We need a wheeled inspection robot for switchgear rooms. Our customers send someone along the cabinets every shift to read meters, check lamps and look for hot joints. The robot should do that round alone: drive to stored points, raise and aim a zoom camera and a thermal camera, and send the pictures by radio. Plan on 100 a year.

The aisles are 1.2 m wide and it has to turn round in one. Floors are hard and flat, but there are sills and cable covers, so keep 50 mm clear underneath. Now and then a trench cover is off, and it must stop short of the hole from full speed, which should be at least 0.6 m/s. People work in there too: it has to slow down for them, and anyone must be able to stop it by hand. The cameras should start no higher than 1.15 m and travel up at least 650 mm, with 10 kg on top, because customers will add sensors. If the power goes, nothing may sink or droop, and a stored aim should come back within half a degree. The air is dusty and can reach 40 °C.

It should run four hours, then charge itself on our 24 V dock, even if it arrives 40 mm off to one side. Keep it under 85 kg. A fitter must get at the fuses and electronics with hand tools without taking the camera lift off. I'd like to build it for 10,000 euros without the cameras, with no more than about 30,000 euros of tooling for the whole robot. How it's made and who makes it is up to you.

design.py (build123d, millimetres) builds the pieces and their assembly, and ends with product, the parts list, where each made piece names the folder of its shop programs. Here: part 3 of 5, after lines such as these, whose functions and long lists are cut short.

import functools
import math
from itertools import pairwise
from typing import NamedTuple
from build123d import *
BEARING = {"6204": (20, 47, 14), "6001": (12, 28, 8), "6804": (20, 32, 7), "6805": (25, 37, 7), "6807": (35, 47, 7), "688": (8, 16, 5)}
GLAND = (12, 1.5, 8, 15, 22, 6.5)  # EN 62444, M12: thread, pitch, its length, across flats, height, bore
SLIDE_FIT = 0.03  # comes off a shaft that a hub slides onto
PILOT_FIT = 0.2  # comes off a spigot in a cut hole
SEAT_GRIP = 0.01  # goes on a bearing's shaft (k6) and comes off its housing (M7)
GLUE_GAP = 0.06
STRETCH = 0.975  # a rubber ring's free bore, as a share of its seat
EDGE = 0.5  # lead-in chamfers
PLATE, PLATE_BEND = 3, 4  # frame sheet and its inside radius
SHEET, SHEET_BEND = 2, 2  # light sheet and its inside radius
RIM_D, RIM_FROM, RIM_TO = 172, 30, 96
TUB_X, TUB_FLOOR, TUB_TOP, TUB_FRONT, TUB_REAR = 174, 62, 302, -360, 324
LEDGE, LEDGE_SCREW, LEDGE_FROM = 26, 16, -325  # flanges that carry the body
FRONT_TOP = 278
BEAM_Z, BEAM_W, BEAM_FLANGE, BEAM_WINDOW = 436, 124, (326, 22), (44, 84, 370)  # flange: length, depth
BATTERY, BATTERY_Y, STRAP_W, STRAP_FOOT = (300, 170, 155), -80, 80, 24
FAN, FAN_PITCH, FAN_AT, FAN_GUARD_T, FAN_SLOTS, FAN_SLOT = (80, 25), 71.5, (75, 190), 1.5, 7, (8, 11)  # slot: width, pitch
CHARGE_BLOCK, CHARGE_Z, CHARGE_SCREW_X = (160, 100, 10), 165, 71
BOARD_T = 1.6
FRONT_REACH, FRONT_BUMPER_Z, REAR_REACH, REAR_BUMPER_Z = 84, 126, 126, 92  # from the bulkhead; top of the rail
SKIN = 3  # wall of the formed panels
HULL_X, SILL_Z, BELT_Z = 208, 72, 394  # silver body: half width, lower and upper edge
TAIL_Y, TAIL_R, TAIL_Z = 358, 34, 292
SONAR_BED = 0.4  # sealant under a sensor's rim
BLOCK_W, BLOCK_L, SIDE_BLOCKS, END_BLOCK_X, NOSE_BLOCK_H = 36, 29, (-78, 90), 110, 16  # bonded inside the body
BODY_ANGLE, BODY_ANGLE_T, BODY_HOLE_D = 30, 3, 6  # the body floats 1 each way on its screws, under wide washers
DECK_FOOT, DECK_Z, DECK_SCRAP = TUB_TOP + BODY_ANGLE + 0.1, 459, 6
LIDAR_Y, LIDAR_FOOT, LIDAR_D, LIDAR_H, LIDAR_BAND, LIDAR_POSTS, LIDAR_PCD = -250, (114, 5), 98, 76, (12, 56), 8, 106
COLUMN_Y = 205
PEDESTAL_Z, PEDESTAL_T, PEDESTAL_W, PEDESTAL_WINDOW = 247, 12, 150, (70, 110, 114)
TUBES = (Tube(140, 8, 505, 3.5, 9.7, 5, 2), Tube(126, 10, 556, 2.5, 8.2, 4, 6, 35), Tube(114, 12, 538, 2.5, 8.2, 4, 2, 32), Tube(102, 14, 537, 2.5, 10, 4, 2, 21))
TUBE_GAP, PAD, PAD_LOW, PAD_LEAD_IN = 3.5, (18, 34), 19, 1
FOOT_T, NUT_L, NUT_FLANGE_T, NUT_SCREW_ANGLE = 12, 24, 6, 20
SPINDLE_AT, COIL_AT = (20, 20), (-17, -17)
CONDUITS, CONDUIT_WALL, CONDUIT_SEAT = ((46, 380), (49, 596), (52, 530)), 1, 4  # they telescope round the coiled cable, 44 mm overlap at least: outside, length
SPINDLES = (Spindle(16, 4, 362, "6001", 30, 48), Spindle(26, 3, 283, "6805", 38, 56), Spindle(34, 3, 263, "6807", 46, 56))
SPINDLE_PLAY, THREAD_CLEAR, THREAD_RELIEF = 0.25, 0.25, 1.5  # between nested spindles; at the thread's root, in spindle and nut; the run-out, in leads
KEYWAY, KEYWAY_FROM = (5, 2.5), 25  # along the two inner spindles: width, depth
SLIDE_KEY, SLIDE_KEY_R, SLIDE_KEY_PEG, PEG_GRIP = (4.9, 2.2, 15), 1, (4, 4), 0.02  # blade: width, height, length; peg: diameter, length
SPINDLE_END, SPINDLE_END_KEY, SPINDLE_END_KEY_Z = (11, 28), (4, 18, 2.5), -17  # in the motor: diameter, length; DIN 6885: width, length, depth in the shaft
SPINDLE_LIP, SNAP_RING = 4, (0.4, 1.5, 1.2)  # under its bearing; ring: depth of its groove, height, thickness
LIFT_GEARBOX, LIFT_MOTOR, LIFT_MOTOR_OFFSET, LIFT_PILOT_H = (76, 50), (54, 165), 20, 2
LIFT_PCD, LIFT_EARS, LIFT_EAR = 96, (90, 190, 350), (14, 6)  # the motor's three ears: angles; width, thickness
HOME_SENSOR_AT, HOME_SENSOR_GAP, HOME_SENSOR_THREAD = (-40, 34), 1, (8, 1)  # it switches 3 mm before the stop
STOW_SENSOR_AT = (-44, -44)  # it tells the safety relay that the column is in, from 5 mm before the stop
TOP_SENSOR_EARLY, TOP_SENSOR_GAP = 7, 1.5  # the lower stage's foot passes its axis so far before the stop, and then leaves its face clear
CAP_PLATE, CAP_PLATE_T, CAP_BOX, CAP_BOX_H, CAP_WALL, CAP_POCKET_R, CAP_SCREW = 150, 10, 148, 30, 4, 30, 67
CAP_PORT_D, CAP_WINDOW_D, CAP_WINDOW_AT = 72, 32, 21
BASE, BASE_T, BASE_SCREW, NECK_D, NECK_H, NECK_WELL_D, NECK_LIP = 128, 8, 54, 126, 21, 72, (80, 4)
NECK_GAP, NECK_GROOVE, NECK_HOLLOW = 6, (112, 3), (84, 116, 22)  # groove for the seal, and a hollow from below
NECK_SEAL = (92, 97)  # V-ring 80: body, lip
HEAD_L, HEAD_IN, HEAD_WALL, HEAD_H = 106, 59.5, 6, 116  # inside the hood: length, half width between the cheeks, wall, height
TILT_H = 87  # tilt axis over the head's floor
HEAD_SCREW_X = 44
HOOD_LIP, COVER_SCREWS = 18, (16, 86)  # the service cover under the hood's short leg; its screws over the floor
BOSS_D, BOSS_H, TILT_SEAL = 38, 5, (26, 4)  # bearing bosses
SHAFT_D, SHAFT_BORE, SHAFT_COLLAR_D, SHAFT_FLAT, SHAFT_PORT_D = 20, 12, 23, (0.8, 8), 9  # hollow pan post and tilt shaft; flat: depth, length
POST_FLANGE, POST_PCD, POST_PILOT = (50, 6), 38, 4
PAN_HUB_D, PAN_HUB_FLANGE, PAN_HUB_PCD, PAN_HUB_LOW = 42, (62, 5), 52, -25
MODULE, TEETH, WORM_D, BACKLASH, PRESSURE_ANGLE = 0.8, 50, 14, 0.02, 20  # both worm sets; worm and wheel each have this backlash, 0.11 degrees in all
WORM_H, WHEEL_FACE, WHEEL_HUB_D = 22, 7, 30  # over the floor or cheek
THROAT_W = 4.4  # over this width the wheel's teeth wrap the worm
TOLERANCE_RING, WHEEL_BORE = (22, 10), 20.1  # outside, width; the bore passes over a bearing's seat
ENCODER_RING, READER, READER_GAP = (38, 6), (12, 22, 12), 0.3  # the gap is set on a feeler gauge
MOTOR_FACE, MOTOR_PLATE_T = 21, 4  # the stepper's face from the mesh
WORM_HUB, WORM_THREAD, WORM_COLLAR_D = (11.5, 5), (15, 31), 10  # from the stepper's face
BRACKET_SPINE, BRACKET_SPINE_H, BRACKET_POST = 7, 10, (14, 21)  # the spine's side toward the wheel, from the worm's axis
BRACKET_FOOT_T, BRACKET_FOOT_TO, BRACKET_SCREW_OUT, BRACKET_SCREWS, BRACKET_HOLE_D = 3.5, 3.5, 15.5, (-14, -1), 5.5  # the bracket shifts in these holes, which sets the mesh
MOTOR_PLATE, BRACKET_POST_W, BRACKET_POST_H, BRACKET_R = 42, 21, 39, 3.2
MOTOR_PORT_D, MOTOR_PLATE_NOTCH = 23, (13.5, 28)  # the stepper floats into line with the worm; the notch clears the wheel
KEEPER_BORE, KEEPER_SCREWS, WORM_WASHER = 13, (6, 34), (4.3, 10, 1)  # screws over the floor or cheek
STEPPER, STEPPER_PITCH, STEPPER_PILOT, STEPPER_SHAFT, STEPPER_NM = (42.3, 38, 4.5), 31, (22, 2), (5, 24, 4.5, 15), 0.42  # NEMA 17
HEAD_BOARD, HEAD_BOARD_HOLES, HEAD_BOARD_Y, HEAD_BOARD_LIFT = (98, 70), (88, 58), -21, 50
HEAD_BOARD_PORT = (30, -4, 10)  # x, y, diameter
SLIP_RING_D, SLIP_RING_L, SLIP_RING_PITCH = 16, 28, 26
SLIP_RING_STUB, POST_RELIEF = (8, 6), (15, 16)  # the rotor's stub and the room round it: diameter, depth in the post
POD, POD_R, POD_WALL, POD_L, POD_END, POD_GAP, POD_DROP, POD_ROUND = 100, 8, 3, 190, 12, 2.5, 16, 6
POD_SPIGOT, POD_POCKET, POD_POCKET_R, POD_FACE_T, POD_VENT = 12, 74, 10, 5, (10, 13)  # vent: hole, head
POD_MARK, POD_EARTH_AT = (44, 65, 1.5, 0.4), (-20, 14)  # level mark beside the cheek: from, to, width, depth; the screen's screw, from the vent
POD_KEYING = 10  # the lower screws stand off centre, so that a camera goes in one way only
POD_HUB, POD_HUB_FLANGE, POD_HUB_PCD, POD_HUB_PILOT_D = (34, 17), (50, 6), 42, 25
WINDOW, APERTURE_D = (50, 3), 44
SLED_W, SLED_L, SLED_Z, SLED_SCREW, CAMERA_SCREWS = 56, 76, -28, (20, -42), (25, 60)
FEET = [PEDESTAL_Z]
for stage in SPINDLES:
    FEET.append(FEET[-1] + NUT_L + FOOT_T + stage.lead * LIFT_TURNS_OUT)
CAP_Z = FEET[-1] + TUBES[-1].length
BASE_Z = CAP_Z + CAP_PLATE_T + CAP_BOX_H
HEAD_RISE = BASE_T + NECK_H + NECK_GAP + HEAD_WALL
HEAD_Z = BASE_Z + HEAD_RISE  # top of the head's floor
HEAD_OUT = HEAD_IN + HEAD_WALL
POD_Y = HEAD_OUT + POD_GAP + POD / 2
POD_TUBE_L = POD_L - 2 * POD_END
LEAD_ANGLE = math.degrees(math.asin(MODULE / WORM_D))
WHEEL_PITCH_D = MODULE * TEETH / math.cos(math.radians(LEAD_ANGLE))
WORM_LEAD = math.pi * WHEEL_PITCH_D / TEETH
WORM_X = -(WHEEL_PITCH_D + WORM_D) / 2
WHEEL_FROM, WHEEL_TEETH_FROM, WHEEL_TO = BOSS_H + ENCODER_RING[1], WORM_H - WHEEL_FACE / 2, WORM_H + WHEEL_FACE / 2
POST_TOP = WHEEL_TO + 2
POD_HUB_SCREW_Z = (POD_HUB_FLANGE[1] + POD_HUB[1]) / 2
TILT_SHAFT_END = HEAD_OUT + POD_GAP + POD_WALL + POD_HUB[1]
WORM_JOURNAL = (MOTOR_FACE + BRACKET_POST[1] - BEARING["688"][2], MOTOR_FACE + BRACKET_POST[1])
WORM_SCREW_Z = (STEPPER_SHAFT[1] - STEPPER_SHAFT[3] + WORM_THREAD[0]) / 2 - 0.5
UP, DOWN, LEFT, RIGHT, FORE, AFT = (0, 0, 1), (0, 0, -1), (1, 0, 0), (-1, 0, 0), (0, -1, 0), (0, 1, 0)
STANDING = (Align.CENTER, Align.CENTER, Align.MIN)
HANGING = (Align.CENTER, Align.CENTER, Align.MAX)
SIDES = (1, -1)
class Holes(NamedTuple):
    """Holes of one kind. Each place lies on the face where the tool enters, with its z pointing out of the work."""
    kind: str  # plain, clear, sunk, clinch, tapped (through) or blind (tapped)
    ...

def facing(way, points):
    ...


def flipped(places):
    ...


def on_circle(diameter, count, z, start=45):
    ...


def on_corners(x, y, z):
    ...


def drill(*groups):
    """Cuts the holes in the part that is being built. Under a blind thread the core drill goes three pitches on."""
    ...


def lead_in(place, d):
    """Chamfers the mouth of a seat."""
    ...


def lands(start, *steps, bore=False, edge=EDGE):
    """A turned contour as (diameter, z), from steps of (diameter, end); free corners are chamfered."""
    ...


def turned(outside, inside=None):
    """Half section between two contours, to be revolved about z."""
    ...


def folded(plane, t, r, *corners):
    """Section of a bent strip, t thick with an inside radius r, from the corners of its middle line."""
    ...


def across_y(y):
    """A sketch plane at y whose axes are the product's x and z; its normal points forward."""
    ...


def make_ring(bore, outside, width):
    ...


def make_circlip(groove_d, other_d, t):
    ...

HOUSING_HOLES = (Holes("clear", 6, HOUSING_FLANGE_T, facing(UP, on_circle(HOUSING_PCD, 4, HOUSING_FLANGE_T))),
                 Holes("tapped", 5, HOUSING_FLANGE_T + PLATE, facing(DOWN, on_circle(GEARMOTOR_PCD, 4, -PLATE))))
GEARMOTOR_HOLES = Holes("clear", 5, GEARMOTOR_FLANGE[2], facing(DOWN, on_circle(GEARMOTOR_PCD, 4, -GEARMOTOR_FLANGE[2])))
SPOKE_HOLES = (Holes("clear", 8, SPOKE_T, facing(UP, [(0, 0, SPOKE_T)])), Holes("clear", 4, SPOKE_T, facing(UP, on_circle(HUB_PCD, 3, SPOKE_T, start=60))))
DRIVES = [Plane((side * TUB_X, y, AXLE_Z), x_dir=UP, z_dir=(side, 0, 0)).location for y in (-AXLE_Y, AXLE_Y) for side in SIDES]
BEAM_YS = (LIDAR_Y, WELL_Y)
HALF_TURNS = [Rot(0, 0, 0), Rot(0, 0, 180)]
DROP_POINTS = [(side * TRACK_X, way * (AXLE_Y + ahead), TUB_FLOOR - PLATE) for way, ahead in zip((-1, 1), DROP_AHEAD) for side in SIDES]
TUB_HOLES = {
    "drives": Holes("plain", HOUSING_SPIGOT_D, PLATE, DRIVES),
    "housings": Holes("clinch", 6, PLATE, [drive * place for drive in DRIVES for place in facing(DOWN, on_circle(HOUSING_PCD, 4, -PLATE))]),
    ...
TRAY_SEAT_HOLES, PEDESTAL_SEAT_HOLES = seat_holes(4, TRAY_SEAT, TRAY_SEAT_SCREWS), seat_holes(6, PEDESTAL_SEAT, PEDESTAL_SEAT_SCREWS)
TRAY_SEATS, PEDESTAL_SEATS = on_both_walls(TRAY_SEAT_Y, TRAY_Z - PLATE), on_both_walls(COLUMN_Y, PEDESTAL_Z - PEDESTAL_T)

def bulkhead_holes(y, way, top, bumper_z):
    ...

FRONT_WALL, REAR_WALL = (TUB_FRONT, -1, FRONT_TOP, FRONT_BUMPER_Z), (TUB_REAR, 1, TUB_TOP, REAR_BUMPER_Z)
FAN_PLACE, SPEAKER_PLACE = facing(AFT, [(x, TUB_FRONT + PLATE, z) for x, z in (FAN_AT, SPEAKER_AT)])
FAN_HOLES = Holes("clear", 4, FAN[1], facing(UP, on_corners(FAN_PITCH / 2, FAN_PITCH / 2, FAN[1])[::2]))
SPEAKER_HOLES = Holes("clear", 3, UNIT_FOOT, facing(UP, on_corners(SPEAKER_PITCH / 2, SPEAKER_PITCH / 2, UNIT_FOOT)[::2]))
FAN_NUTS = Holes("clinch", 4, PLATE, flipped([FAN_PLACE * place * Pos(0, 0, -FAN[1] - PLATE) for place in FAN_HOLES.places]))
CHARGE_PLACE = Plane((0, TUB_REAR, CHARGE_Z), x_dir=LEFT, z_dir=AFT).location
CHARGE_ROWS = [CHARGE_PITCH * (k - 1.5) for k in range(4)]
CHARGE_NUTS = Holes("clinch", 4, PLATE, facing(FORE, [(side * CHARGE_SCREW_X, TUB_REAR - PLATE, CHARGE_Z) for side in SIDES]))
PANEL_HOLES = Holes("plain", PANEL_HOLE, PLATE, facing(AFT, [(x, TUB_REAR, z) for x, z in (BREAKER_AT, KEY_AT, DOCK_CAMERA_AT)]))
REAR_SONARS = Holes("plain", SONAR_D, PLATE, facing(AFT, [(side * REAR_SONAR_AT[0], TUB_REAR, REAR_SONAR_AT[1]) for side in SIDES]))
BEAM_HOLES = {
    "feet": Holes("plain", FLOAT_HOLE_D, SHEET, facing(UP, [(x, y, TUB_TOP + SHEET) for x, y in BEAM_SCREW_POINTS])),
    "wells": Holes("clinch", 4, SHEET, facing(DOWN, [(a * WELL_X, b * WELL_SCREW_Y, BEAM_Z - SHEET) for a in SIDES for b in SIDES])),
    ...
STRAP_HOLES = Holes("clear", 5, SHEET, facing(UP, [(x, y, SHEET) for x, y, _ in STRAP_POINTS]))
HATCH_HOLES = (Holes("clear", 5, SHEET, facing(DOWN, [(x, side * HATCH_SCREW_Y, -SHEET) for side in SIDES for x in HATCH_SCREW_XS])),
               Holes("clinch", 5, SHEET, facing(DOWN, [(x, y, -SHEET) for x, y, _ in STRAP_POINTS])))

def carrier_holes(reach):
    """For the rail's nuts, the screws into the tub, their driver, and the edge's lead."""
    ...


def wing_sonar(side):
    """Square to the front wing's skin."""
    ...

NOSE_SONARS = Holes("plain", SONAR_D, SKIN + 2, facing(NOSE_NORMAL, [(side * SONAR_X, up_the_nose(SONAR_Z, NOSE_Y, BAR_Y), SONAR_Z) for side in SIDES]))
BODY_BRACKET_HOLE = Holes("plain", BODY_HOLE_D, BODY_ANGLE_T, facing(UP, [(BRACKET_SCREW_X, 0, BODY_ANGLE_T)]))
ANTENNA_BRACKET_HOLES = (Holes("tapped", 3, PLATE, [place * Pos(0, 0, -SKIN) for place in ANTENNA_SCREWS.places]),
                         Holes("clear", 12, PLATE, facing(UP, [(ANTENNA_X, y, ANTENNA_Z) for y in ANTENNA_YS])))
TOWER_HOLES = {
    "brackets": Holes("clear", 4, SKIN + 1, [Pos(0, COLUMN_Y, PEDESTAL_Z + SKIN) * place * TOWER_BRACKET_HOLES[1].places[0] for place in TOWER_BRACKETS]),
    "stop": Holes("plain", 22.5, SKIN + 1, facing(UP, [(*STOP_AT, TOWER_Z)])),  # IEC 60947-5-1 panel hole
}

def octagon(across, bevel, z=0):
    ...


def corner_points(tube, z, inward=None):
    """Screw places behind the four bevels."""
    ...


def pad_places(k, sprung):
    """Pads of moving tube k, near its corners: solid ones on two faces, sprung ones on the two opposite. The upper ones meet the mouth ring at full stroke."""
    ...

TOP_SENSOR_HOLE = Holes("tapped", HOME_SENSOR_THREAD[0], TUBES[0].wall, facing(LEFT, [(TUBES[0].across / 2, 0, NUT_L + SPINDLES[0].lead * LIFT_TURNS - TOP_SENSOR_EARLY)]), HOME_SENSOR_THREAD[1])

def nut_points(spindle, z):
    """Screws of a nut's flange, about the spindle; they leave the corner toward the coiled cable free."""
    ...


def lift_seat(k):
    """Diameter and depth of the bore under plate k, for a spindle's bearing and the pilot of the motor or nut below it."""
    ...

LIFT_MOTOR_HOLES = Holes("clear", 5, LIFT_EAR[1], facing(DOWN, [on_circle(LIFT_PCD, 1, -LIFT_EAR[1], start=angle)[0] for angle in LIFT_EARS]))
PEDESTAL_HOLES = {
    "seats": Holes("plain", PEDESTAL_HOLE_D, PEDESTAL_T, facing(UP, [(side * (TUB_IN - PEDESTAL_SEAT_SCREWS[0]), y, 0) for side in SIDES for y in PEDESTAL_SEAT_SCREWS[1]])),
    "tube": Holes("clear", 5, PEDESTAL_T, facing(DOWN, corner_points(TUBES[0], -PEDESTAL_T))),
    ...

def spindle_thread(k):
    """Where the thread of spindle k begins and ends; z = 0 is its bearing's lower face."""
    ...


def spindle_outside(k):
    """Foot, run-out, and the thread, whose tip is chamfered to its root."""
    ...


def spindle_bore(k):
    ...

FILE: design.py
def peg_hole(k):
    seat, _, width = BEARING[SPINDLES[k].bearing]
    return Holes("plain", SLIDE_KEY_PEG[0], (seat - spindle_bore(k)) / 2 + 1, facing(LEFT, [(seat / 2 + SEAT_GRIP, 0, width / 2)]))


def make_spindle(k):
    """A key in each hollow spindle runs in a way along the one inside it. The trapezoidal threads are listed, and left plain"""
    spindle, (way_w, way_deep), top = SPINDLES[k], KEYWAY, spindle_thread(k)[1]
    key_w, key_l, key_deep = SPINDLE_END_KEY
    with BuildPart() as screw:
        revolve(turned(spindle_outside(k), lands(-SPINDLE_LIP, (spindle_bore(k), top), bore=True) if k else None), Axis.Z)
        with BuildSketch():
            Circle(spindle.d)
            Circle(BEARING[spindle.bearing][0] / 2 - SNAP_RING[0], mode=Mode.SUBTRACT)
        extrude(amount=-SNAP_RING[2], mode=Mode.SUBTRACT)
        if k < 2:
            with BuildSketch(Plane.YZ.offset(spindle.d / 2 - way_deep)):
                with Locations((0, top)):
                    SlotOverall(2 * (top - KEYWAY_FROM), way_w, rotation=90)
            extrude(amount=2 * way_deep, mode=Mode.SUBTRACT)
        if k == 0:
            with BuildSketch(Plane.YZ.offset(SPINDLE_END[0] / 2 - key_deep)):
                with Locations((0, SPINDLE_END_KEY_Z)):
                    SlotOverall(key_l, key_w, rotation=90)
            extrude(amount=key_w, mode=Mode.SUBTRACT)
        else:
            drill(peg_hole(k))
    return screw.part


def slide_key_place(k):
    """The blade's back lies on the bore's wall."""
    return Plane.YZ.offset(math.sqrt(spindle_bore(k) ** 2 - SLIDE_KEY[0] ** 2) / 2).location * Pos(0, BEARING[SPINDLES[k].bearing][2] / 2)


def make_slide_key():
    """Its peg is pressed into a hollow spindle's wall from inside. The bearing covers the hole, and the inner spindle keeps the key in"""
    (width, height, length), (peg_d, peg_l) = SLIDE_KEY, SLIDE_KEY_PEG
    with BuildPart() as key:
        with BuildSketch():
            RectangleRounded(width, length, SLIDE_KEY_R)
        extrude(amount=-height)
        Cylinder((peg_d + PEG_GRIP) / 2, peg_l, align=STANDING)
        chamfer(key.edges().group_by(Axis.Z)[-1], 0.3)
    return key.part


def make_snap_ring(k):
    """Under a spindle's bearing, so that the stage can't be pulled up."""
    seat, (deep, height, thick) = BEARING[SPINDLES[k].bearing][0], SNAP_RING
    return make_circlip(seat - 2 * deep, seat - 2 * deep + 2 * height, thick)


def nut_root(k):
    """The nut's thread is cut to this diameter, clear of the spindle's crests."""
    return SPINDLES[k].d + 2 * THREAD_CLEAR


def nut_holes(k):
    return Holes("clear", 4, NUT_FLANGE_T, facing(DOWN, nut_points(SPINDLES[k], -NUT_FLANGE_T)))


def nut_outside(k):
    """Body, flange, and the pilot that shuts the next bearing in."""
    spindle = SPINDLES[k]
    return lands(-NUT_L, (spindle.nut_d, -NUT_FLANGE_T), (spindle.nut_pcd + 8, 0), (lift_seat(k + 1)[0] - 2 * SLIDE_FIT, LIFT_PILOT_H))


def nut_inside(k):
    """A recess over the thread clears the next spindle's foot."""
    steps = [(SPINDLES[k].d, LIFT_PILOT_H - SPINDLE_LIP - 1), (lift_seat(k + 1)[0] - 6, LIFT_PILOT_H)]
    return lands(-NUT_L, *steps, bore=True)


def nut_flats(k):
    """Across the flange, where the cable's conduit passes."""
    return lift_seat(k + 1)[0] + 2


def make_spindle_nut(k):
    with BuildPart() as nut:
        revolve(turned(nut_outside(k), nut_inside(k)), Axis.Z)
        Box(nut_flats(k), 2 * SPINDLES[k].nut_pcd, 3 * NUT_L, rotation=(0, 0, 45), mode=Mode.INTERSECT)
        drill(nut_holes(k))
    return nut.part


LIFT_OUTPUT_D = 18


def make_lift_motor_case():
    """It is screwed on from below, and comes off with the column right in and still in the robot."""
    (box_d, box_h), (motor_d, motor_l) = LIFT_GEARBOX, LIFT_MOTOR
    with BuildPart() as case:
        Cylinder(box_d / 2, box_h, align=HANGING)
        with BuildSketch():
            for angle in LIFT_EARS:
                with PolarLocations(LIFT_PCD / 4, 1, angle):
                    SlotCenterToCenter(LIFT_PCD / 2, LIFT_EAR[0])
        extrude(amount=-LIFT_EAR[1])
        Cylinder((BEARING[SPINDLES[0].bearing][1] - SLIDE_FIT) / 2, LIFT_PILOT_H, align=STANDING)
        with Locations(Plane((LIFT_MOTOR_OFFSET, 0, -motor_d / 2 - 2), z_dir=FORE)):
            Cylinder(16, 2 * 36)  # worm housing
            with Locations((0, 0, 36)):
                Cylinder(motor_d / 2, motor_l - 36 - 18, align=STANDING)
                Cylinder(motor_d / 2 - 7, motor_l - 36, align=STANDING)  # Hall sensor cap
        Cylinder(LIFT_OUTPUT_D / 2 + 0.05, 2 * (SPINDLE_END[1] + 6), mode=Mode.SUBTRACT)
        Cylinder(LIFT_OUTPUT_D / 2 + 2, LIFT_PILOT_H, align=STANDING, mode=Mode.SUBTRACT)
        drill(LIFT_MOTOR_HOLES)
    return case.part

def make_lift_motor_output():
    (d, length), (key_w, _, key_deep) = SPINDLE_END, SPINDLE_END_KEY
    with BuildPart() as quill:
        with BuildSketch(Plane.XY.offset(-3)):
            Circle(LIFT_OUTPUT_D / 2)
            Circle(d / 2, mode=Mode.SUBTRACT)
            Rectangle(d / 2 - key_deep + key_w + 0.3, key_w + SLIDE_FIT, align=(Align.MIN, Align.CENTER), mode=Mode.SUBTRACT)
        extrude(amount=-length - 2.9)
    return quill.part


HOME_SENSOR_L = 50


def make_home_sensor():
    with BuildPart() as sensor:
        revolve(turned(lands(-HOME_SENSOR_L, (HOME_SENSOR_THREAD[0], 0))), Axis.Z)
    return sensor.part


CAP_PLATE_HOLES = (Holes("clear", 5, CAP_PLATE_T, facing(UP, corner_points(TUBES[3], CAP_PLATE_T))),
                   Holes("clear", 4, CAP_PLATE_T, facing(DOWN, on_corners(CAP_SCREW, CAP_SCREW, 0))),
                   Holes("tapped", GLAND[0], CAP_PLATE_T, facing(DOWN, [(*COIL_AT, 0)]), GLAND[1]))


def make_cap_plate():
    with BuildPart() as plate:
        with BuildSketch():
            RectangleRounded(CAP_PLATE, CAP_PLATE, 3)
            with PolarLocations(CAP_WINDOW_AT * math.sqrt(2), 3, -45, 270):
                Circle(CAP_WINDOW_D / 2, mode=Mode.SUBTRACT)
        extrude(amount=CAP_PLATE_T)
        drill(*CAP_PLATE_HOLES)
    return plate.part


CAP_BOX_HOLES = (Holes("blind", 4, 10, facing(DOWN, on_corners(CAP_SCREW, CAP_SCREW, 0))),
                 Holes("clear", 5, CAP_WALL, facing(DOWN, on_corners(BASE_SCREW, BASE_SCREW, CAP_BOX_H - CAP_WALL))))


def make_cap_box():
    """Room for the plugs between the coiled cable and the slip ring's leads; they aren't drawn"""
    with BuildPart() as box:
        with BuildSketch():
            RectangleRounded(CAP_BOX, CAP_BOX, 3)
            Circle(CAP_PORT_D / 2, mode=Mode.SUBTRACT)
        extrude(amount=CAP_BOX_H)
        with BuildSketch():
            RectangleRounded(CAP_BOX - 2 * CAP_WALL, CAP_BOX - 2 * CAP_WALL, CAP_POCKET_R)
        extrude(amount=CAP_BOX_H - CAP_WALL, mode=Mode.SUBTRACT)
        drill(*CAP_BOX_HOLES)
    return box.part


# ================================================================ head; on each axis z = 0 is the floor or cheek that carries the worm
HEAD_BASE_HOLES = (Holes("tapped", 5, BASE_T, facing(DOWN, on_corners(BASE_SCREW, BASE_SCREW, 0))),
                   Holes("clear", 4, BASE_T, facing(DOWN, on_circle(POST_PCD, 4, 0))))


def make_head_base():
    with BuildPart() as base:
        with BuildSketch():
            RectangleRounded(BASE, BASE, 3)
        extrude(amount=BASE_T)
        Cylinder(NECK_D / 2, BASE_T + NECK_H, align=STANDING)
        with Locations((0, 0, BASE_T + NECK_H)):
            Cylinder(NECK_GROOVE[0] / 2, NECK_GROOVE[1], align=HANGING, mode=Mode.SUBTRACT)
        Cylinder(NECK_LIP[0] / 2, BASE_T + NECK_H + NECK_LIP[1], align=STANDING)
        with BuildSketch():
            Circle(NECK_HOLLOW[1] / 2)
            Circle(NECK_HOLLOW[0] / 2, mode=Mode.SUBTRACT)
        extrude(amount=NECK_HOLLOW[2], mode=Mode.SUBTRACT)
        with Locations((0, 0, BASE_T)):
            Cylinder(NECK_WELL_D / 2, HEAD_RISE, align=STANDING, mode=Mode.SUBTRACT)
        Hole(SHAFT_D / 2)
        lead_in(Pos(0, 0, BASE_T), SHAFT_D)
        drill(*HEAD_BASE_HOLES)
    return base.part


def make_neck_seal():
    """A V-ring as fitted: it is 11 high when free, and the head's floor presses its lip down to 9."""
    (body, lip), height, bore = NECK_SEAL, NECK_GROOVE[1] + NECK_GAP, STRETCH * NECK_LIP[0]
    with BuildPart() as seal:
        revolve(turned([(body, 0), (body, height - 3.5), (body - 6, height - 3), (lip, height)], [(bore, 0), (bore, height - 2), (lip - 3, height)]), Axis.Z)
    return seal.part


def shaft_flat(z):
    """Cuts the flat that a set screw bears on, toward +x."""
    with Locations((SHAFT_D / 2 - SHAFT_FLAT[0], 0, z)):
        Box(SHAFT_D, SHAFT_D, SHAFT_FLAT[1], align=(Align.MIN, Align.CENTER, Align.CENTER), mode=Mode.SUBTRACT)


POST_FOOT = BASE_T - HEAD_RISE
POST_OUTSIDE = lands(POST_FOOT - POST_PILOT, (SHAFT_D - SLIDE_FIT, POST_FOOT), (POST_FLANGE[0], POST_FOOT + POST_FLANGE[1]), (SHAFT_COLLAR_D, PAN_HUB_LOW),
                     (SHAFT_D + SEAT_GRIP, POST_TOP))
POST_INSIDE = lands(POST_FOOT - POST_PILOT, (SHAFT_BORE, POST_TOP - POST_RELIEF[1]), (POST_RELIEF[0], POST_TOP), bore=True)
POST_HOLES = Holes("tapped", 4, POST_FLANGE[1], facing(DOWN, on_circle(POST_PCD, 4, POST_FOOT)))


def make_pan_post():
    with BuildPart() as post:
        revolve(turned(POST_OUTSIDE, POST_INSIDE), Axis.Z)
        drill(POST_HOLES)
    return post.part


SEAT_D, SEAT_W = BEARING["6804"][1] - SEAT_GRIP, BEARING["6804"][2]
PAN_HUB_OUTSIDE = lands(PAN_HUB_LOW, (PAN_HUB_D, -HEAD_WALL - PAN_HUB_FLANGE[1]), (PAN_HUB_FLANGE[0], -HEAD_WALL), (BOSS_D - PILOT_FIT, BOSS_H))
PAN_HUB_INSIDE = lands(PAN_HUB_LOW, (SEAT_D, PAN_HUB_LOW + SEAT_W), (round(SEAT_D) - 3, BOSS_H - SEAT_W), (SEAT_D, BOSS_H), bore=True)
PAN_HUB_HOLES = Holes("clear", 4, PAN_HUB_FLANGE[1], facing(DOWN, on_circle(PAN_HUB_PCD, 4, -HEAD_WALL - PAN_HUB_FLANGE[1], start=0)))


def make_pan_hub():
    with BuildPart() as hub:
        revolve(turned(PAN_HUB_OUTSIDE, PAN_HUB_INSIDE), Axis.Z)
        drill(PAN_HUB_HOLES)
    return hub.part


READER_X = ENCODER_RING[0] / 2 + READER_GAP + READER[0] / 2
READER_HOLES = Holes("clear", 3, READER[2], facing(UP, [(READER_X, side * (READER[1] / 2 - 3.5), READER[2]) for side in SIDES]))
DRIVE_HOLES = (Holes("tapped", 4, HEAD_WALL, facing(UP, [(WORM_X - BRACKET_SCREW_OUT, y, 0) for y in BRACKET_SCREWS])),
               Holes("tapped", 3, HEAD_WALL, [place * Pos(0, 0, -READER[2]) for place in READER_HOLES.places]))  # the same in floor and drive cheek
HEAD_BOARD_POINTS = [(x, HEAD_BOARD_Y + y, 0) for x, y, _ in on_corners(HEAD_BOARD_HOLES[0] / 2, HEAD_BOARD_HOLES[1] / 2, 0)]
HEAD_FLOOR_HOLES = {
    "cheeks": Holes("clear", 3, HEAD_WALL, facing(DOWN, on_corners(HEAD_SCREW_X, HEAD_IN + HEAD_WALL / 2, -HEAD_WALL))),
    "hub": Holes("tapped", 4, HEAD_WALL, facing(DOWN, on_circle(PAN_HUB_PCD, 4, -HEAD_WALL, start=0))),
    "board": Holes("tapped", 3, HEAD_WALL, facing(UP, HEAD_BOARD_POINTS)),
}


def make_head_floor():
    with BuildPart() as floor:
        with BuildSketch():
            Rectangle(HEAD_L, 2 * HEAD_OUT)
            Circle(BOSS_D / 2, mode=Mode.SUBTRACT)
        extrude(amount=-HEAD_WALL)
        drill(*HEAD_FLOOR_HOLES.values(), *DRIVE_HOLES)
    return floor.part


def cheek_holes(driven):
    """For floor, hood and cover, and in the drive cheek for the tilt drive."""
    cover = 1 if driven else -1
    return (Holes("blind", 3, 8, facing(AFT, [(side * HEAD_SCREW_X, TILT_H, -HEAD_WALL / 2) for side in SIDES])),
            Holes("blind", 3, 8, facing(FORE, [(side * HEAD_SCREW_X, TILT_H - HEAD_H, -HEAD_WALL / 2) for side in SIDES])),
            Holes("blind", 3, 8, facing((cover, 0, 0), [(cover * HEAD_L / 2, TILT_H - z, -HEAD_WALL / 2) for z in COVER_SCREWS])), *(DRIVE_HOLES if driven else ()))


def make_cheek(driven):
    """About the tilt axis, with y pointing down to the floor."""
    with BuildPart() as cheek:
        with BuildSketch() as outline:
            with Locations((0, TILT_H)):
                Rectangle(HEAD_L, HEAD_H, align=(Align.CENTER, Align.MAX))
            fillet(outline.vertices().group_by(Axis.Y)[0], SHEET_BEND + 0.5)
        extrude(amount=-HEAD_WALL)
        Cylinder(BOSS_D / 2, BOSS_H, align=STANDING)
        with Locations((0, 0, BOSS_H)):
            CounterBoreHole(TILT_SEAL[0] / 2, SEAT_D / 2, SEAT_W)
        lead_in(Pos(0, 0, BOSS_H), SEAT_D)
        lead_in(*facing(DOWN, [(0, 0, -HEAD_WALL)]), TILT_SEAL[0])
        drill(*cheek_holes(driven))
    return cheek.part


HOOD_HOLES = Holes("clear", 3, SHEET, facing(UP, on_corners(HEAD_SCREW_X, HEAD_IN + HEAD_WALL / 2, HEAD_H + SHEET)))


def make_head_hood():
    x, z = (HEAD_L + SHEET) / 2 + 0.2, HEAD_H + SHEET / 2
    with BuildPart() as hood:
        extrude(folded(across_y(0), SHEET, SHEET_BEND, (x, -HEAD_WALL), (x, z), (-x, z), (-x, HEAD_H - HOOD_LIP)), HEAD_OUT + 1, both=True)
        drill(HOOD_HOLES)
    return hood.part


COVER_HOLES = Holes("clear", 3, SHEET, facing(RIGHT, [(-HEAD_L / 2 - SHEET, side * (HEAD_IN + HEAD_WALL / 2), z) for side in SIDES for z in COVER_SCREWS]))


def make_head_cover():
    with BuildPart() as cover:
        with BuildSketch(Plane.YZ.offset(-HEAD_L / 2)):
            with Locations((0, -HEAD_WALL)):
                Rectangle(2 * (HEAD_OUT + 1), HEAD_WALL + HEAD_H - HOOD_LIP - 0.5, align=(Align.CENTER, Align.MIN))
        extrude(amount=-SHEET)
        drill(COVER_HOLES)
    return cover.part


WORM_PLACE = Plane((WORM_X, MOTOR_FACE, WORM_H), x_dir=LEFT, z_dir=FORE).location  # the stepper's face, its shaft along z
STEPPER_HOLES = Holes("tapped", 3, STEPPER[2], facing(UP, on_corners(STEPPER_PITCH / 2, STEPPER_PITCH / 2, 0)))
BRACKET_HOLES = (Holes("clear", 3, MOTOR_PLATE_T, [WORM_PLACE * place * Pos(0, 0, MOTOR_PLATE_T) for place in STEPPER_HOLES.places[:3]]),
                 Holes("plain", BRACKET_HOLE_D, BRACKET_FOOT_T, [place * Pos(0, 0, BRACKET_FOOT_T) for place in DRIVE_HOLES[0].places]),
                 Holes("blind", 3, 6, facing(FORE, [(WORM_X, -BRACKET_POST[1], z) for z in KEEPER_SCREWS])))
KEEPER_HOLES = Holes("clear", 3, PLATE, facing(UP, [(0, z - WORM_H, PLATE) for z in KEEPER_SCREWS]))
WORM_SEAT_D = BEARING["688"][1] - SEAT_GRIP


def make_worm_bracket():
    """Carries the stepper, and the bearing that takes the worm's thrust both ways. It is pushed into mesh, and screwed down from inside the head"""
    inner, (near, far), top = MOTOR_FACE - MOTOR_PLATE_T, BRACKET_POST, WORM_H + MOTOR_PLATE / 2
    with BuildPart() as bracket:
        with BuildSketch(Plane.YZ.offset(WORM_X + BRACKET_SPINE)) as side:
            Polygon((MOTOR_FACE, 0), (MOTOR_FACE, top), (inner, top), (inner, BRACKET_SPINE_H), (-near, BRACKET_SPINE_H), (-near, BRACKET_POST_H), (-far, BRACKET_POST_H), (-far, 0), align=None)
            fillet(side.vertices().group_by(Axis.Y)[1], BRACKET_R)
        extrude(amount=BRACKET_SPINE + BRACKET_POST_W / 2, dir=RIGHT)
        with Locations((WORM_X, MOTOR_FACE, 0)):
            Box(MOTOR_PLATE, MOTOR_PLATE_T, top, align=(Align.CENTER, Align.MAX, Align.MIN))
        with Locations((WORM_X + MOTOR_PLATE_NOTCH[0], MOTOR_FACE, 0)):
            Box(MOTOR_PLATE, MOTOR_PLATE_T, MOTOR_PLATE_NOTCH[1], align=(Align.MIN, Align.MAX, Align.MIN), mode=Mode.SUBTRACT)
        with Locations((WORM_X, -far, 0)):
            Box(MOTOR_PLATE / 2, far + BRACKET_FOOT_TO, BRACKET_FOOT_T, align=(Align.MAX, Align.MIN, Align.MIN))
        with Locations((WORM_X, -near, 0)):
            Box(BRACKET_POST_W, far - near, BRACKET_POST_H, align=(Align.CENTER, Align.MAX, Align.MIN))
        with Locations(WORM_PLACE):
            Cylinder(MOTOR_PORT_D / 2, MOTOR_PLATE_T + BRACKET_R + 1, align=STANDING, mode=Mode.SUBTRACT)
        with Locations(seat := WORM_PLACE * Pos(0, 0, WORM_JOURNAL[1])):
            CounterBoreHole(KEEPER_BORE / 2, WORM_SEAT_D / 2, BEARING["688"][2], far - near)
        lead_in(seat, WORM_SEAT_D)
        drill(*BRACKET_HOLES)
    return bracket.part


def make_bearing_keeper():
    with BuildPart() as keeper:
        with BuildSketch():
            with Locations((0, BRACKET_POST_H - WORM_H)):
                RectangleRounded(BRACKET_POST_W, BRACKET_POST_H - 1, 3, align=(Align.CENTER, Align.MAX))
            Circle(KEEPER_BORE / 2, mode=Mode.SUBTRACT)
        extrude(amount=PLATE)
        drill(KEEPER_HOLES)
    return keeper.part


WORM_TIP_D, WORM_ROOT_D = WORM_D + 2 * MODULE, WORM_D - 2.5 * MODULE
WORM_GROOVE_FLOOR = WORM_LEAD / 2 + BACKLASH - 2.5 * MODULE * math.tan(math.radians(PRESSURE_ANGLE))
WORM_END = WORM_JOURNAL[1] - 0.2  # short of the bearing's face, so that the washer clamps the ring
WORM_BEVEL = 2  # takes the feather edge off both ends of the thread
WORM_OUTSIDE = [*lands(WORM_HUB[1], (WORM_HUB[0], WORM_THREAD[0]), edge=0.3)[:2], (WORM_HUB[0], WORM_THREAD[0]), (WORM_TIP_D, WORM_THREAD[0] + WORM_BEVEL), (WORM_TIP_D, WORM_THREAD[1] - WORM_BEVEL),
                (WORM_COLLAR_D, WORM_THREAD[1]), *lands(WORM_THREAD[1], (WORM_COLLAR_D, WORM_JOURNAL[0]), (BEARING["688"][0] + SEAT_GRIP / 2, WORM_END), edge=0.3)[2:]]
WORM_SOCKET = lands(WORM_HUB[1], (STEPPER_SHAFT[0], STEPPER_SHAFT[1] + 1), (0, WORM_END), bore=True, edge=0)
WORM_END_THREAD = Holes("blind", 4, 8, facing(UP, [(0, 0, WORM_END)]))
WORM_SCREW = Holes("tapped", 3, WORM_HUB[0] / 2 - 1, facing(AFT, [(0, WORM_HUB[0] / 2, WORM_SCREW_Z)]))


def make_worm():
    """Single start, right-handed, with hardened and polished flanks; a groove faces the wheel at the mesh"""
    root, out = WORM_ROOT_D / 2, WORM_TIP_D / 2 + 0.2
    low, high = WORM_GROOVE_FLOOR / 2, WORM_GROOVE_FLOOR / 2 + (out - root) * math.tan(math.radians(PRESSURE_ANGLE))
    with BuildPart() as turn:
        with BuildLine():
            Helix(WORM_LEAD, WORM_LEAD, WORM_D / 2)
        with BuildSketch(Plane.XZ):
            Polygon((root, -low), (out, -high), (out, high), (root, low), align=None)
        sweep(is_frenet=True)
    with BuildPart() as worm:
        revolve(turned(WORM_OUTSIDE, WORM_SOCKET), Axis.Z)
        for k in range(-5, 5):
            with Locations((0, 0, MOTOR_FACE + k * WORM_LEAD)):
                add(turn.part, mode=Mode.SUBTRACT)
        drill(WORM_SCREW, WORM_END_THREAD)
    return worm.part


WHEEL_TIP_D = WHEEL_PITCH_D + 2 * MODULE
WHEEL_OUTSIDE = [(WHEEL_HUB_D - 2 * EDGE, WHEEL_FROM), (WHEEL_HUB_D, WHEEL_FROM + EDGE), (WHEEL_HUB_D, WHEEL_TEETH_FROM), (WHEEL_TIP_D, WHEEL_TEETH_FROM), (WHEEL_TIP_D, WHEEL_TO)]
WHEEL_INSIDE = lands(WHEEL_FROM, (TOLERANCE_RING[0], WHEEL_FROM + TOLERANCE_RING[1]), (WHEEL_BORE, WHEEL_TO), bore=True)


def throat_rise(z):
    return math.hypot(WORM_D / 2, min(abs(z - WORM_H), THROAT_W / 2)) - WORM_D / 2


def gear_section(z):
    """Involute teeth; at the middle of the face one stands on +x. Toward the faces they grow as the worm curves away."""
    pressure = math.radians(PRESSURE_ANGLE)
    base = WHEEL_PITCH_D / 2 * math.cos(pressure)
    twist = (z - WORM_H) * math.tan(math.radians(LEAD_ANGLE)) / (WHEEL_PITCH_D / 2)
    involute = lambda angle: math.tan(angle) - angle
    half = lambda r: (WORM_LEAD / 2 - BACKLASH + 2 * throat_rise(z) * math.tan(pressure)) / WHEEL_PITCH_D + involute(pressure) - involute(math.acos(base / r))
    radii = (WHEEL_PITCH_D / 2 - 1.25 * MODULE, WHEEL_PITCH_D / 2, WHEEL_TIP_D / 2)
    flanks = [[(r * math.cos(a := twist + math.tau * k / TEETH + side * half(r)), r * math.sin(a)) for r in radii[::-side]] for k in range(TEETH) for side in (-1, 1)]
    with BuildSketch(Plane.XY.offset(z)) as section:
        with BuildLine():
            for flank, following in zip(flanks, flanks[1:] + flanks[:1]):
                ThreePointArc(*flank)
                Line(flank[-1], following[0])
        make_face()
    return section.sketch


def make_worm_wheel():
    """A hob of the worm's size sinks the throat, so that the flanks bear along a line: 370 MPa at 3 N m on one tooth. It runs in grease"""
    throat = [gear_section(WORM_H + way * THROAT_W / 2) for way in (-1, 0, 1)]
    with BuildPart() as wheel:
        loft([gear_section(WHEEL_TEETH_FROM), throat[0]], ruled=True)
        loft(throat)
        loft([throat[-1], gear_section(WHEEL_TO)], ruled=True)
        revolve(turned(WHEEL_OUTSIDE[:3]), Axis.Z)
        revolve(turned(WHEEL_INSIDE), Axis.Z, mode=Mode.SUBTRACT)
    return wheel.part


def make_tolerance_ring():
    """A wavy spring band between shaft and worm wheel. It carries the drive, and slips at 6 N m when the head is knocked or
    forced, which spares the teeth; the encoder on the shaft keeps the aim. It is drawn smooth and a little squeezed"""
    return make_ring(SHAFT_D - 0.04, TOLERANCE_RING[0] + 0.04, TOLERANCE_RING[1])


def make_stepper_case():
    size, length, corner = STEPPER
    with BuildPart() as case:
        extrude(octagon(size, corner), -length)
        Cylinder(STEPPER_PILOT[0] / 2 - 0.02, STEPPER_PILOT[1], align=STANDING)
        Cylinder(STEPPER_SHAFT[0] / 2 + 0.02, 2 * 20, mode=Mode.SUBTRACT)
        with Locations((0, size / 2, 6 - length)):
            Box(14, 8, 8)  # keyed socket
        drill(STEPPER_HOLES)
    return case.part


def make_stepper_shaft():
    d, length, over_flat, flat_l = STEPPER_SHAFT
    with BuildPart() as shaft:
        revolve(turned(lands(-19.9, (d - 0.01, length), edge=0.3)), Axis.Z)
        with Locations((0, over_flat - d / 2, length)):
            Box(d, d, flat_l, align=(Align.CENTER, Align.MIN, Align.MAX), mode=Mode.SUBTRACT)
    return shaft.part


def make_encoder_ring():
    with BuildPart() as ring:
        revolve(turned(lands(BOSS_H, (SHAFT_COLLAR_D, BOSS_H + 1), (ENCODER_RING[0], WHEEL_FROM), edge=0.3), [(SHAFT_D + GLUE_GAP, BOSS_H), (SHAFT_D + GLUE_GAP, WHEEL_FROM)]), Axis.Z)
    return ring.part


def make_encoder_reader():
    with BuildPart() as reader:
        with Locations((READER_X, 0, 0)):
            Box(*READER, align=STANDING)
        drill(READER_HOLES)
    return reader.part


TILT_SHAFT_FROM, TILT_SHAFT_TO = HEAD_IN - TILT_SHAFT_END, HEAD_IN + TILT_SHAFT_END
TILT_SHAFT_OUTSIDE = lands(TILT_SHAFT_FROM, (SHAFT_D - SLIDE_FIT, -HEAD_WALL - 1), (SHAFT_D + SEAT_GRIP, WHEEL_TO), (SHAFT_COLLAR_D, 2 * HEAD_IN - BOSS_H),
                           (SHAFT_D + SEAT_GRIP, 2 * HEAD_IN + HEAD_WALL + 1), (SHAFT_D - SLIDE_FIT, TILT_SHAFT_TO))
TILT_SHAFT_INSIDE = lands(TILT_SHAFT_FROM, (SHAFT_BORE, TILT_SHAFT_TO), bore=True)
POD_SCREW_IN = POD_HUB[1] - POD_HUB_SCREW_Z
TILT_SHAFT_FLATS = (TILT_SHAFT_FROM + POD_SCREW_IN, TILT_SHAFT_TO - POD_SCREW_IN)
TILT_SHAFT_PORTS = Holes("plain", SHAFT_PORT_D, SHAFT_COLLAR_D / 2, facing(LEFT, [(SHAFT_COLLAR_D / 2, 0, HEAD_IN + z) for z in (0, 20)]))


def make_tilt_shaft():
    """The cameras' cables enter by the ports and leave by the ends"""
    with BuildPart() as shaft:
        revolve(turned(TILT_SHAFT_OUTSIDE, TILT_SHAFT_INSIDE), Axis.Z)
        for z in TILT_SHAFT_FLATS:
            shaft_flat(z)
        drill(TILT_SHAFT_PORTS)
    return shaft.part


def make_cable_bush(hole_d, bore, length):
    with BuildPart() as bush:
        revolve(turned(lands(-length, (hole_d - GLUE_GAP, 0), (hole_d + 2, 1), edge=0.3), lands(-length, (bore, 1), bore=True, edge=0.3)), Axis.Z)
    return bush.part


HEAD_BOARD_SCREWS = Holes("plain", 3.2, BOARD_T, facing(UP, [(x, y, BOARD_T) for x, y, _ in HEAD_BOARD_POINTS]))
SLIP_RING_SCREWS = Holes("plain", 3.2, BOARD_T, facing(UP, [(side * SLIP_RING_PITCH / 2, 0, BOARD_T) for side in SIDES]))
SLIP_RING_HOLES = Holes("tapped", 3, 5, facing(UP, [(side * SLIP_RING_PITCH / 2, 0, HEAD_BOARD_LIFT) for side in SIDES]))


def make_head_board():
    with BuildPart() as board:
        with Locations((0, HEAD_BOARD_Y, 0)):
            Box(*HEAD_BOARD, BOARD_T, align=STANDING)
        Hole(SLIP_RING_D / 2 + 0.5)
        with Locations(HEAD_BOARD_PORT[:2]):
            Hole(HEAD_BOARD_PORT[2] / 2)
        drill(HEAD_BOARD_SCREWS, SLIP_RING_SCREWS)
    return board.part


def make_slip_ring_case():
    with BuildPart() as case:
        with Locations((0, 0, POST_TOP + 1)):
            Cylinder(SLIP_RING_D / 2, SLIP_RING_L, align=STANDING)
            Cylinder(SLIP_RING_STUB[0] / 2 + 0.02, 15, align=STANDING, mode=Mode.SUBTRACT)
        with BuildSketch(Plane.XY.offset(HEAD_BOARD_LIFT)):
            SlotCenterToCenter(SLIP_RING_PITCH, 9)
        extrude(amount=-SLIP_RING_HOLES.depth)
        drill(SLIP_RING_HOLES)
    return case.part


def make_slip_ring_stub():
    """Only the case is screwed down. The stub is pushed into a soft tube, whose 10 free mm take 0.6 of offset with 1 N, and it pulls out again."""
    d, deep = SLIP_RING_STUB
    with BuildPart() as stub:
        revolve(turned(lands(POST_TOP - deep, (d, POST_TOP + 15.9))), Axis.Z)
    return stub.part


# ================================================================ camera pods; about the pod's middle, looking along -x
POD_HUB_OUTSIDE = lands(-POD_WALL, (POD_HUB_PILOT_D - PILOT_FIT, 0), POD_HUB_FLANGE, POD_HUB)
POD_HUB_INSIDE = lands(-POD_WALL, (SHAFT_D, POD_HUB[1]), bore=True)
POD_HUB_HOLES = (Holes("tapped", 3, POD_HUB_FLANGE[1], facing(DOWN, on_circle(POD_HUB_PCD, 4, 0))),
                 Holes("tapped", 4, POD_HUB[0] / 2 - 8, facing(LEFT, [(POD_HUB[0] / 2, 0, POD_HUB_SCREW_Z)])))
POD_END_SCREW_X = (POD_TUBE_L - POD_SPIGOT) / 2
POD_TUBE_HOLES = {
    "pilot": Holes("plain", POD_HUB_PILOT_D, POD_WALL, facing(AFT, [(0, POD / 2, POD_DROP)])),
    "hub": Holes("sunk", 3, POD_WALL, facing(AFT, [(x, POD / 2, POD_DROP + z) for x, z, _ in on_circle(POD_HUB_PCD, 4, 0)])),
    "vent": Holes("plain", POD_VENT[0], POD_WALL, facing(FORE, [(0, -POD / 2, POD_DROP)])),
    "earth": Holes("tapped", 3, POD_WALL, facing(FORE, [(POD_EARTH_AT[0], -POD / 2, POD_DROP + POD_EARTH_AT[1])])),
    "ends": Holes("sunk", 3, POD_WALL, [place for up in SIDES for place in facing((0, 0, up), [(side * POD_END_SCREW_X, side * POD_KEYING * (up < 0), up * POD / 2) for side in SIDES])]),
}


def make_pod_hub():
    with BuildPart() as hub:
        revolve(turned(POD_HUB_OUTSIDE, POD_HUB_INSIDE), Axis.Z)
        drill(*POD_HUB_HOLES)
    return hub.part


def make_pod_tube():
    with BuildPart() as tube:
        with BuildSketch(Plane.YZ):
            RectangleRounded(POD, POD, POD_R)
            RectangleRounded(POD - 2 * POD_WALL, POD - 2 * POD_WALL, POD_R - POD_WALL, mode=Mode.SUBTRACT)
        extrude(amount=POD_TUBE_L / 2, both=True)
        with BuildSketch(across_y(POD / 2)):
            with Locations((0, POD_DROP)), GridLocations(POD_MARK[0] + POD_MARK[1], 0, 2, 1):
                SlotCenterToCenter(POD_MARK[1] - POD_MARK[0], POD_MARK[2])
        extrude(amount=POD_MARK[3], mode=Mode.SUBTRACT)
        drill(*POD_TUBE_HOLES.values())
    return tube.part


POD_SPIGOT_W = POD - 2 * POD_WALL - 0.4
POD_END_HOLES = Holes("tapped", 3, (POD_SPIGOT_W - POD_POCKET) / 2, [facing((0, side, 0), [(POD_KEYING * (side < 0), side * POD_SPIGOT_W / 2, -POD_SPIGOT / 2)])[0] for side in SIDES])
BEZEL_HOLES = Holes("blind", 3, 7, facing(DOWN, [(side * SLED_SCREW[0], SLED_SCREW[1], -POD_SPIGOT) for side in SIDES]))


def pod_end():
    """A hollow end that plugs into the tube; z points out of the pod and y up."""
    with BuildPart() as end:
        with BuildSketch():
            RectangleRounded(POD, POD, POD_R)
        extrude(amount=POD_END)
        with BuildSketch():
            RectangleRounded(POD_SPIGOT_W, POD_SPIGOT_W, POD_R - POD_WALL)
        extrude(amount=-POD_SPIGOT)
        chamfer(end.edges().group_by(Axis.Z)[0], EDGE)
        with BuildSketch(Plane.XY.offset(POD_END - POD_FACE_T)):
            RectangleRounded(POD_POCKET, POD_POCKET, POD_POCKET_R)
        extrude(amount=-POD_END - POD_SPIGOT, mode=Mode.SUBTRACT)
        drill(POD_END_HOLES)
    return end.part


def make_pod_cap():
    with BuildPart() as cap:
        add(pod_end())
        fillet(cap.edges().group_by(Axis.Z)[-1], POD_ROUND)
    return cap.part


def make_pod_bezel():
    with BuildPart() as bezel:
        add(pod_end())
        with Locations((0, 0, POD_END)):
            CounterBoreHole(APERTURE_D / 2, WINDOW[0] / 2, WINDOW[1])
        lead_in(Pos(0, 0, POD_END), WINDOW[0])
        drill(BEZEL_HOLES)
    return bezel.part


SLED_HOLES = (Holes("clear", 3, SHEET, facing(DOWN, [(side * SLED_SCREW[0], SLED_SCREW[1], -POD_SPIGOT - SHEET) for side in SIDES])),
              Holes("clear", 3, SHEET, facing(FORE, [(0, SLED_Z - SHEET, -POD_SPIGOT - z) for z in CAMERA_SCREWS])))
CAMERA_HOLES = Holes("tapped", 3, 6, [place * Pos(0, 0, -SHEET) for place in SLED_HOLES[1].places])


def make_camera_sled():
    """In the bezel's coordinates"""
    y, z = SLED_Z - SHEET / 2, -POD_SPIGOT - SHEET / 2
    with BuildPart() as sled:
        extrude(folded(Plane.YZ, SHEET, SHEET_BEND, (SLED_SCREW[1] - 4, z), (y, z), (y, -POD_SPIGOT - SLED_L)), SLED_W / 2, both=True)
        drill(*SLED_HOLES)
    return sled.part


def make_camera(width, length, lens_d):
    """In the bezel's coordinates"""
    with BuildPart() as camera:
        with Locations((0, 0, -POD_SPIGOT - 6)):
            Box(width, -2 * SLED_Z, length, align=HANGING)
            fillet(camera.edges().filter_by(Axis.Z), 3)
            Cylinder(lens_d / 2, POD_SPIGOT + 10, align=STANDING)
        with Locations((0, 0, 4)):
            Cylinder(lens_d / 2 - 4, 2, align=HANGING, mode=Mode.SUBTRACT)
        drill(CAMERA_HOLES)
    return camera.part


def make_vent_plug():
    with BuildPart() as plug:
        revolve(turned(lands(-POD_WALL - 3, (POD_VENT[0] - 2 * GLUE_GAP, 0), (POD_VENT[1], 1.5))), Axis.Z)
    return plug.part


# ================================================================ where the pieces lie
def within(frames, places):
    return [frame * place for frame in frames for place in places]


def lifted(frames, *heights):
    return within(frames, [Pos(0, 0, z) for z in heights])


WHEELS = ("front left", "front right", "rear left", "rear right")
GEARMOTORS = lifted(DRIVES, -PLATE)
GEARMOTOR_CASES = [place * Rot(0, 0, turn) for place, turn in zip(GEARMOTORS, (0, 0, 90, -90))]  # the rear glands point forward
SPOKE_RINGS = lifted(DRIVES, RIM_TO)
BEAMS = [Pos(0, y, 0) for y in BEAM_YS]
BAY = Pos(0, BATTERY_Y, TUB_FLOOR)
CHARGE_PLATES = [CHARGE_PLACE * Pos(0, y, CHARGE_BLOCK[2]) for y in CHARGE_ROWS]
LUGS = flipped(CHARGE_PLATES)
CARRIERS = [Pos(0, TUB_FRONT, FRONT_BUMPER_Z), Pos(0, TUB_REAR, REAR_BUMPER_Z) * Rot(0, 0, 180)]
RAILS = [carrier * Pos(0, -reach, 0) for carrier, reach in zip(CARRIERS, (FRONT_REACH, REAR_REACH))]
BREAKER, KEY, DOCK_CAMERA_PLACE = PANEL_HOLES.places
STOP = TOWER_HOLES["stop"].places[0]
POWER_BUTTON = BEAMS[1] * BEAM_HOLES["button"].places[0]
BODY_BRACKETS = [Pos(side * (HULL_X - SKIN), y, TUB_TOP) * turn for side, turn in zip(SIDES, HALF_TURNS[::-1]) for y in SIDE_BLOCKS]
BODY_BRACKETS += [Pos(side * END_BLOCK_X, TAIL_Y - SKIN, TUB_TOP) * Rot(0, 0, -90) for side in SIDES]
NOSE_BLOCKS = [Pos(side * END_BLOCK_X, TUB_FRONT - LEDGE_SCREW, FRONT_TOP) * Rot(0, 0, -90) for side in SIDES]
TAIL_STRAPS = [Pos(0, 0, (TAIL_Z + BELT_Z) / 2) * Rot(0, turn, 0) for turn in (0, 180)]
SONARS = lifted([*NOSE_SONARS.places, wing_sonar(1), wing_sonar(-1)], SONAR_BED) + REAR_SONARS.places
DROP_SENSORS = facing(DOWN, DROP_POINTS)

BODY_WASHERS = within(BODY_BRACKETS, BODY_BRACKET_HOLE.places) + lifted(NOSE_BLOCKS, TUB_TOP + BODY_ANGLE - FRONT_TOP)
BEAM_WASHERS = within(BEAMS, BEAM_HOLES["feet"].places)
ANTENNAS = ANTENNA_BRACKET_HOLES[1].places
LIDAR = Pos(0, LIDAR_Y, DECK_Z)
LIDAR_FEET = [BEAMS[0] * Pos(*point) for point in on_circle(LIDAR_PCD, 4, BEAM_Z, start=0)]

STAGES = [Pos(0, COLUMN_Y, z) for z in FEET]
MOUTHS = [stage * Pos(0, 0, tube.length) for stage, tube in zip(STAGES, TUBES)]
UNDERSIDES = [stage * Pos(0, 0, -t) for stage, t in zip(STAGES, (PEDESTAL_T, FOOT_T, FOOT_T, FOOT_T))]
LIFT_MOTOR_PLACE, *SPINDLE_NUTS = within(UNDERSIDES, [Pos(*SPINDLE_AT)])
SCREW_FEET = within(UNDERSIDES[:3], [Pos(*SPINDLE_AT, LIFT_PILOT_H)])
CONDUIT_FEET = within([STAGES[0] * Pos(0, 0, -CONDUIT_SEAT), UNDERSIDES[1], UNDERSIDES[3]], [Pos(*COIL_AT)])
GUIDE_PADS, SPRING_PADS = ([STAGES[k] * pad for k in (1, 2, 3) for pad in pad_places(k, sprung)] for sprung in (False, True))
HOME_SENSOR, STOW_SENSOR = (STAGES[0] * Pos(*at, NUT_L - HOME_SENSOR_GAP) for at in (HOME_SENSOR_AT, STOW_SENSOR_AT))
PEDESTAL_WASHERS = within(STAGES[:1], PEDESTAL_HOLES["seats"].places)
TOP_SENSOR = STAGES[0] * TOP_SENSOR_HOLE.places[0] * Pos(0, 0, TOP_SENSOR_GAP - TUBES[0].wall - TUBE_GAP) * Rot(180, 0, 0)
CAP_BOX_PLACE, BASE_PLACE, PAN = (Pos(0, COLUMN_Y, z) for z in (CAP_Z + CAP_PLATE_T, BASE_Z, HEAD_Z))
TILT, IDLE_CHEEK = (PAN * Plane((0, side * HEAD_IN, TILT_H), x_dir=(-side, 0, 0), z_dir=(0, -side, 0)).location for side in SIDES)
WORMS = within([PAN, TILT], [WORM_PLACE])
KEEPERS = lifted(WORMS, WORM_JOURNAL[1])
BRACKET_WASHERS = within([PAN, TILT], BRACKET_HOLES[1].places)
HEAD_BEARINGS = [PAN * Pos(0, 0, PAN_HUB_LOW), *lifted([PAN, TILT, IDLE_CHEEK], BOSS_H - SEAT_W)]
HEAD_BOARD_PLACE = PAN * Pos(0, 0, HEAD_BOARD_LIFT)
POD_MIDDLES = [PAN * Pos(0, -side * POD_Y, TILT_H - POD_DROP) for side in SIDES]
POD_TUBES = [middle * turn for middle, turn in zip(POD_MIDDLES, HALF_TURNS)]
POD_HUBS = [PAN * Plane((0, -side * (POD_Y - POD / 2 + POD_WALL), TILT_H), x_dir=RIGHT, z_dir=(0, -side, 0)).location for side in SIDES]
POD_CAPS, BEZELS = (within(POD_MIDDLES, [Plane((side * POD_TUBE_L / 2, 0, 0), x_dir=(0, side, 0), z_dir=(side, 0, 0)).location]) for side in SIDES)
WINDOWS = lifted(BEZELS, POD_END - WINDOW[1])
CAMERAS = {"Zoom camera": (50, 95, 40), "Thermal camera": (46, 80, 34)}  # width, length, lens


def spacer(height):
    return f"spacer M3 x {height}, brass, with stud"


def on_flat(z):
    """The top of an M4 x 6 set screw whose tip bears on a hollow shaft's flat."""
    return facing(LEFT, [(SHAFT_D / 2 - SHAFT_FLAT[0] + 6, 0, z)])


WALL_HOLES = [bulkhead_holes(*wall) for wall in (FRONT_WALL, REAR_WALL)]
# Screws into metal are set with medium thread locker; those that pass through ABS, which it would crack, have a dry nylon patch instead.
FASTENERS = {
    "Motor screw": ("ISO4762 M5x16", within(GEARMOTORS, GEARMOTOR_HOLES.places)),
    "Housing nut": ("CLINCH M6", TUB_HOLES["housings"].places),
    "Housing screw": ("ISO4762 M6x16", within(DRIVES, HOUSING_HOLES[0].places)),
    "Axle screw": ("ISO7380 M8x16", within(SPOKE_RINGS, SPOKE_HOLES[0].places)),
    "Spoke screw": ("ISO7380 M4x12", within(SPOKE_RINGS, SPOKE_HOLES[1].places)),
    "Floor nut": ("CLINCH M5", TUB_HOLES["hatch"].places),
    "Strap nut": ("CLINCH M5", within([BAY], HATCH_HOLES[1].places)),
    "Wall nut": ("CLINCH M4", FAN_NUTS.places + CHARGE_NUTS.places),
    "Ledge nut": ("CLINCH M4", TUB_HOLES["body"].places + WALL_HOLES[0][0].places + WALL_HOLES[1][0].places),
    "Carrier nut": ("CLINCH M5", WALL_HOLES[0][1].places + WALL_HOLES[1][1].places),
    "Rail nut": ("CLINCH M5", [carrier * place for carrier, reach in zip(CARRIERS, (FRONT_REACH, REAR_REACH)) for place in carrier_holes(reach)[0].places]),
    "Tray nut": ("CLINCH M4", within(TRAY_SEATS, TRAY_SEAT_HOLES.places)),
    "Pedestal nut": ("CLINCH M6", within(PEDESTAL_SEATS, PEDESTAL_SEAT_HOLES.places)),
    "Arm nut": ("CLINCH M4", TUB_HOLES["arms"].places),
    "Leg nut": ("CLINCH M4", TUB_HOLES["beams"].places),
    "Deck nut": ("CLINCH M4", within(BEAMS[1:], BEAM_HOLES["wells"].places)),
    "Strap screw": ("ISO4762 M5x8", within([BAY], STRAP_HOLES.places)),
    "Hatch screw": ("ISO7380 M5x8", within([BAY], HATCH_HOLES[0].places)),
    "Fan screw": ("ISO4762 M4x35", within(lifted([FAN_PLACE], FAN_GUARD_T), FAN_HOLES.places)),
    "Speaker screw": ("ISO4762 M3x6", within([SPEAKER_PLACE], SPEAKER_HOLES.places)),
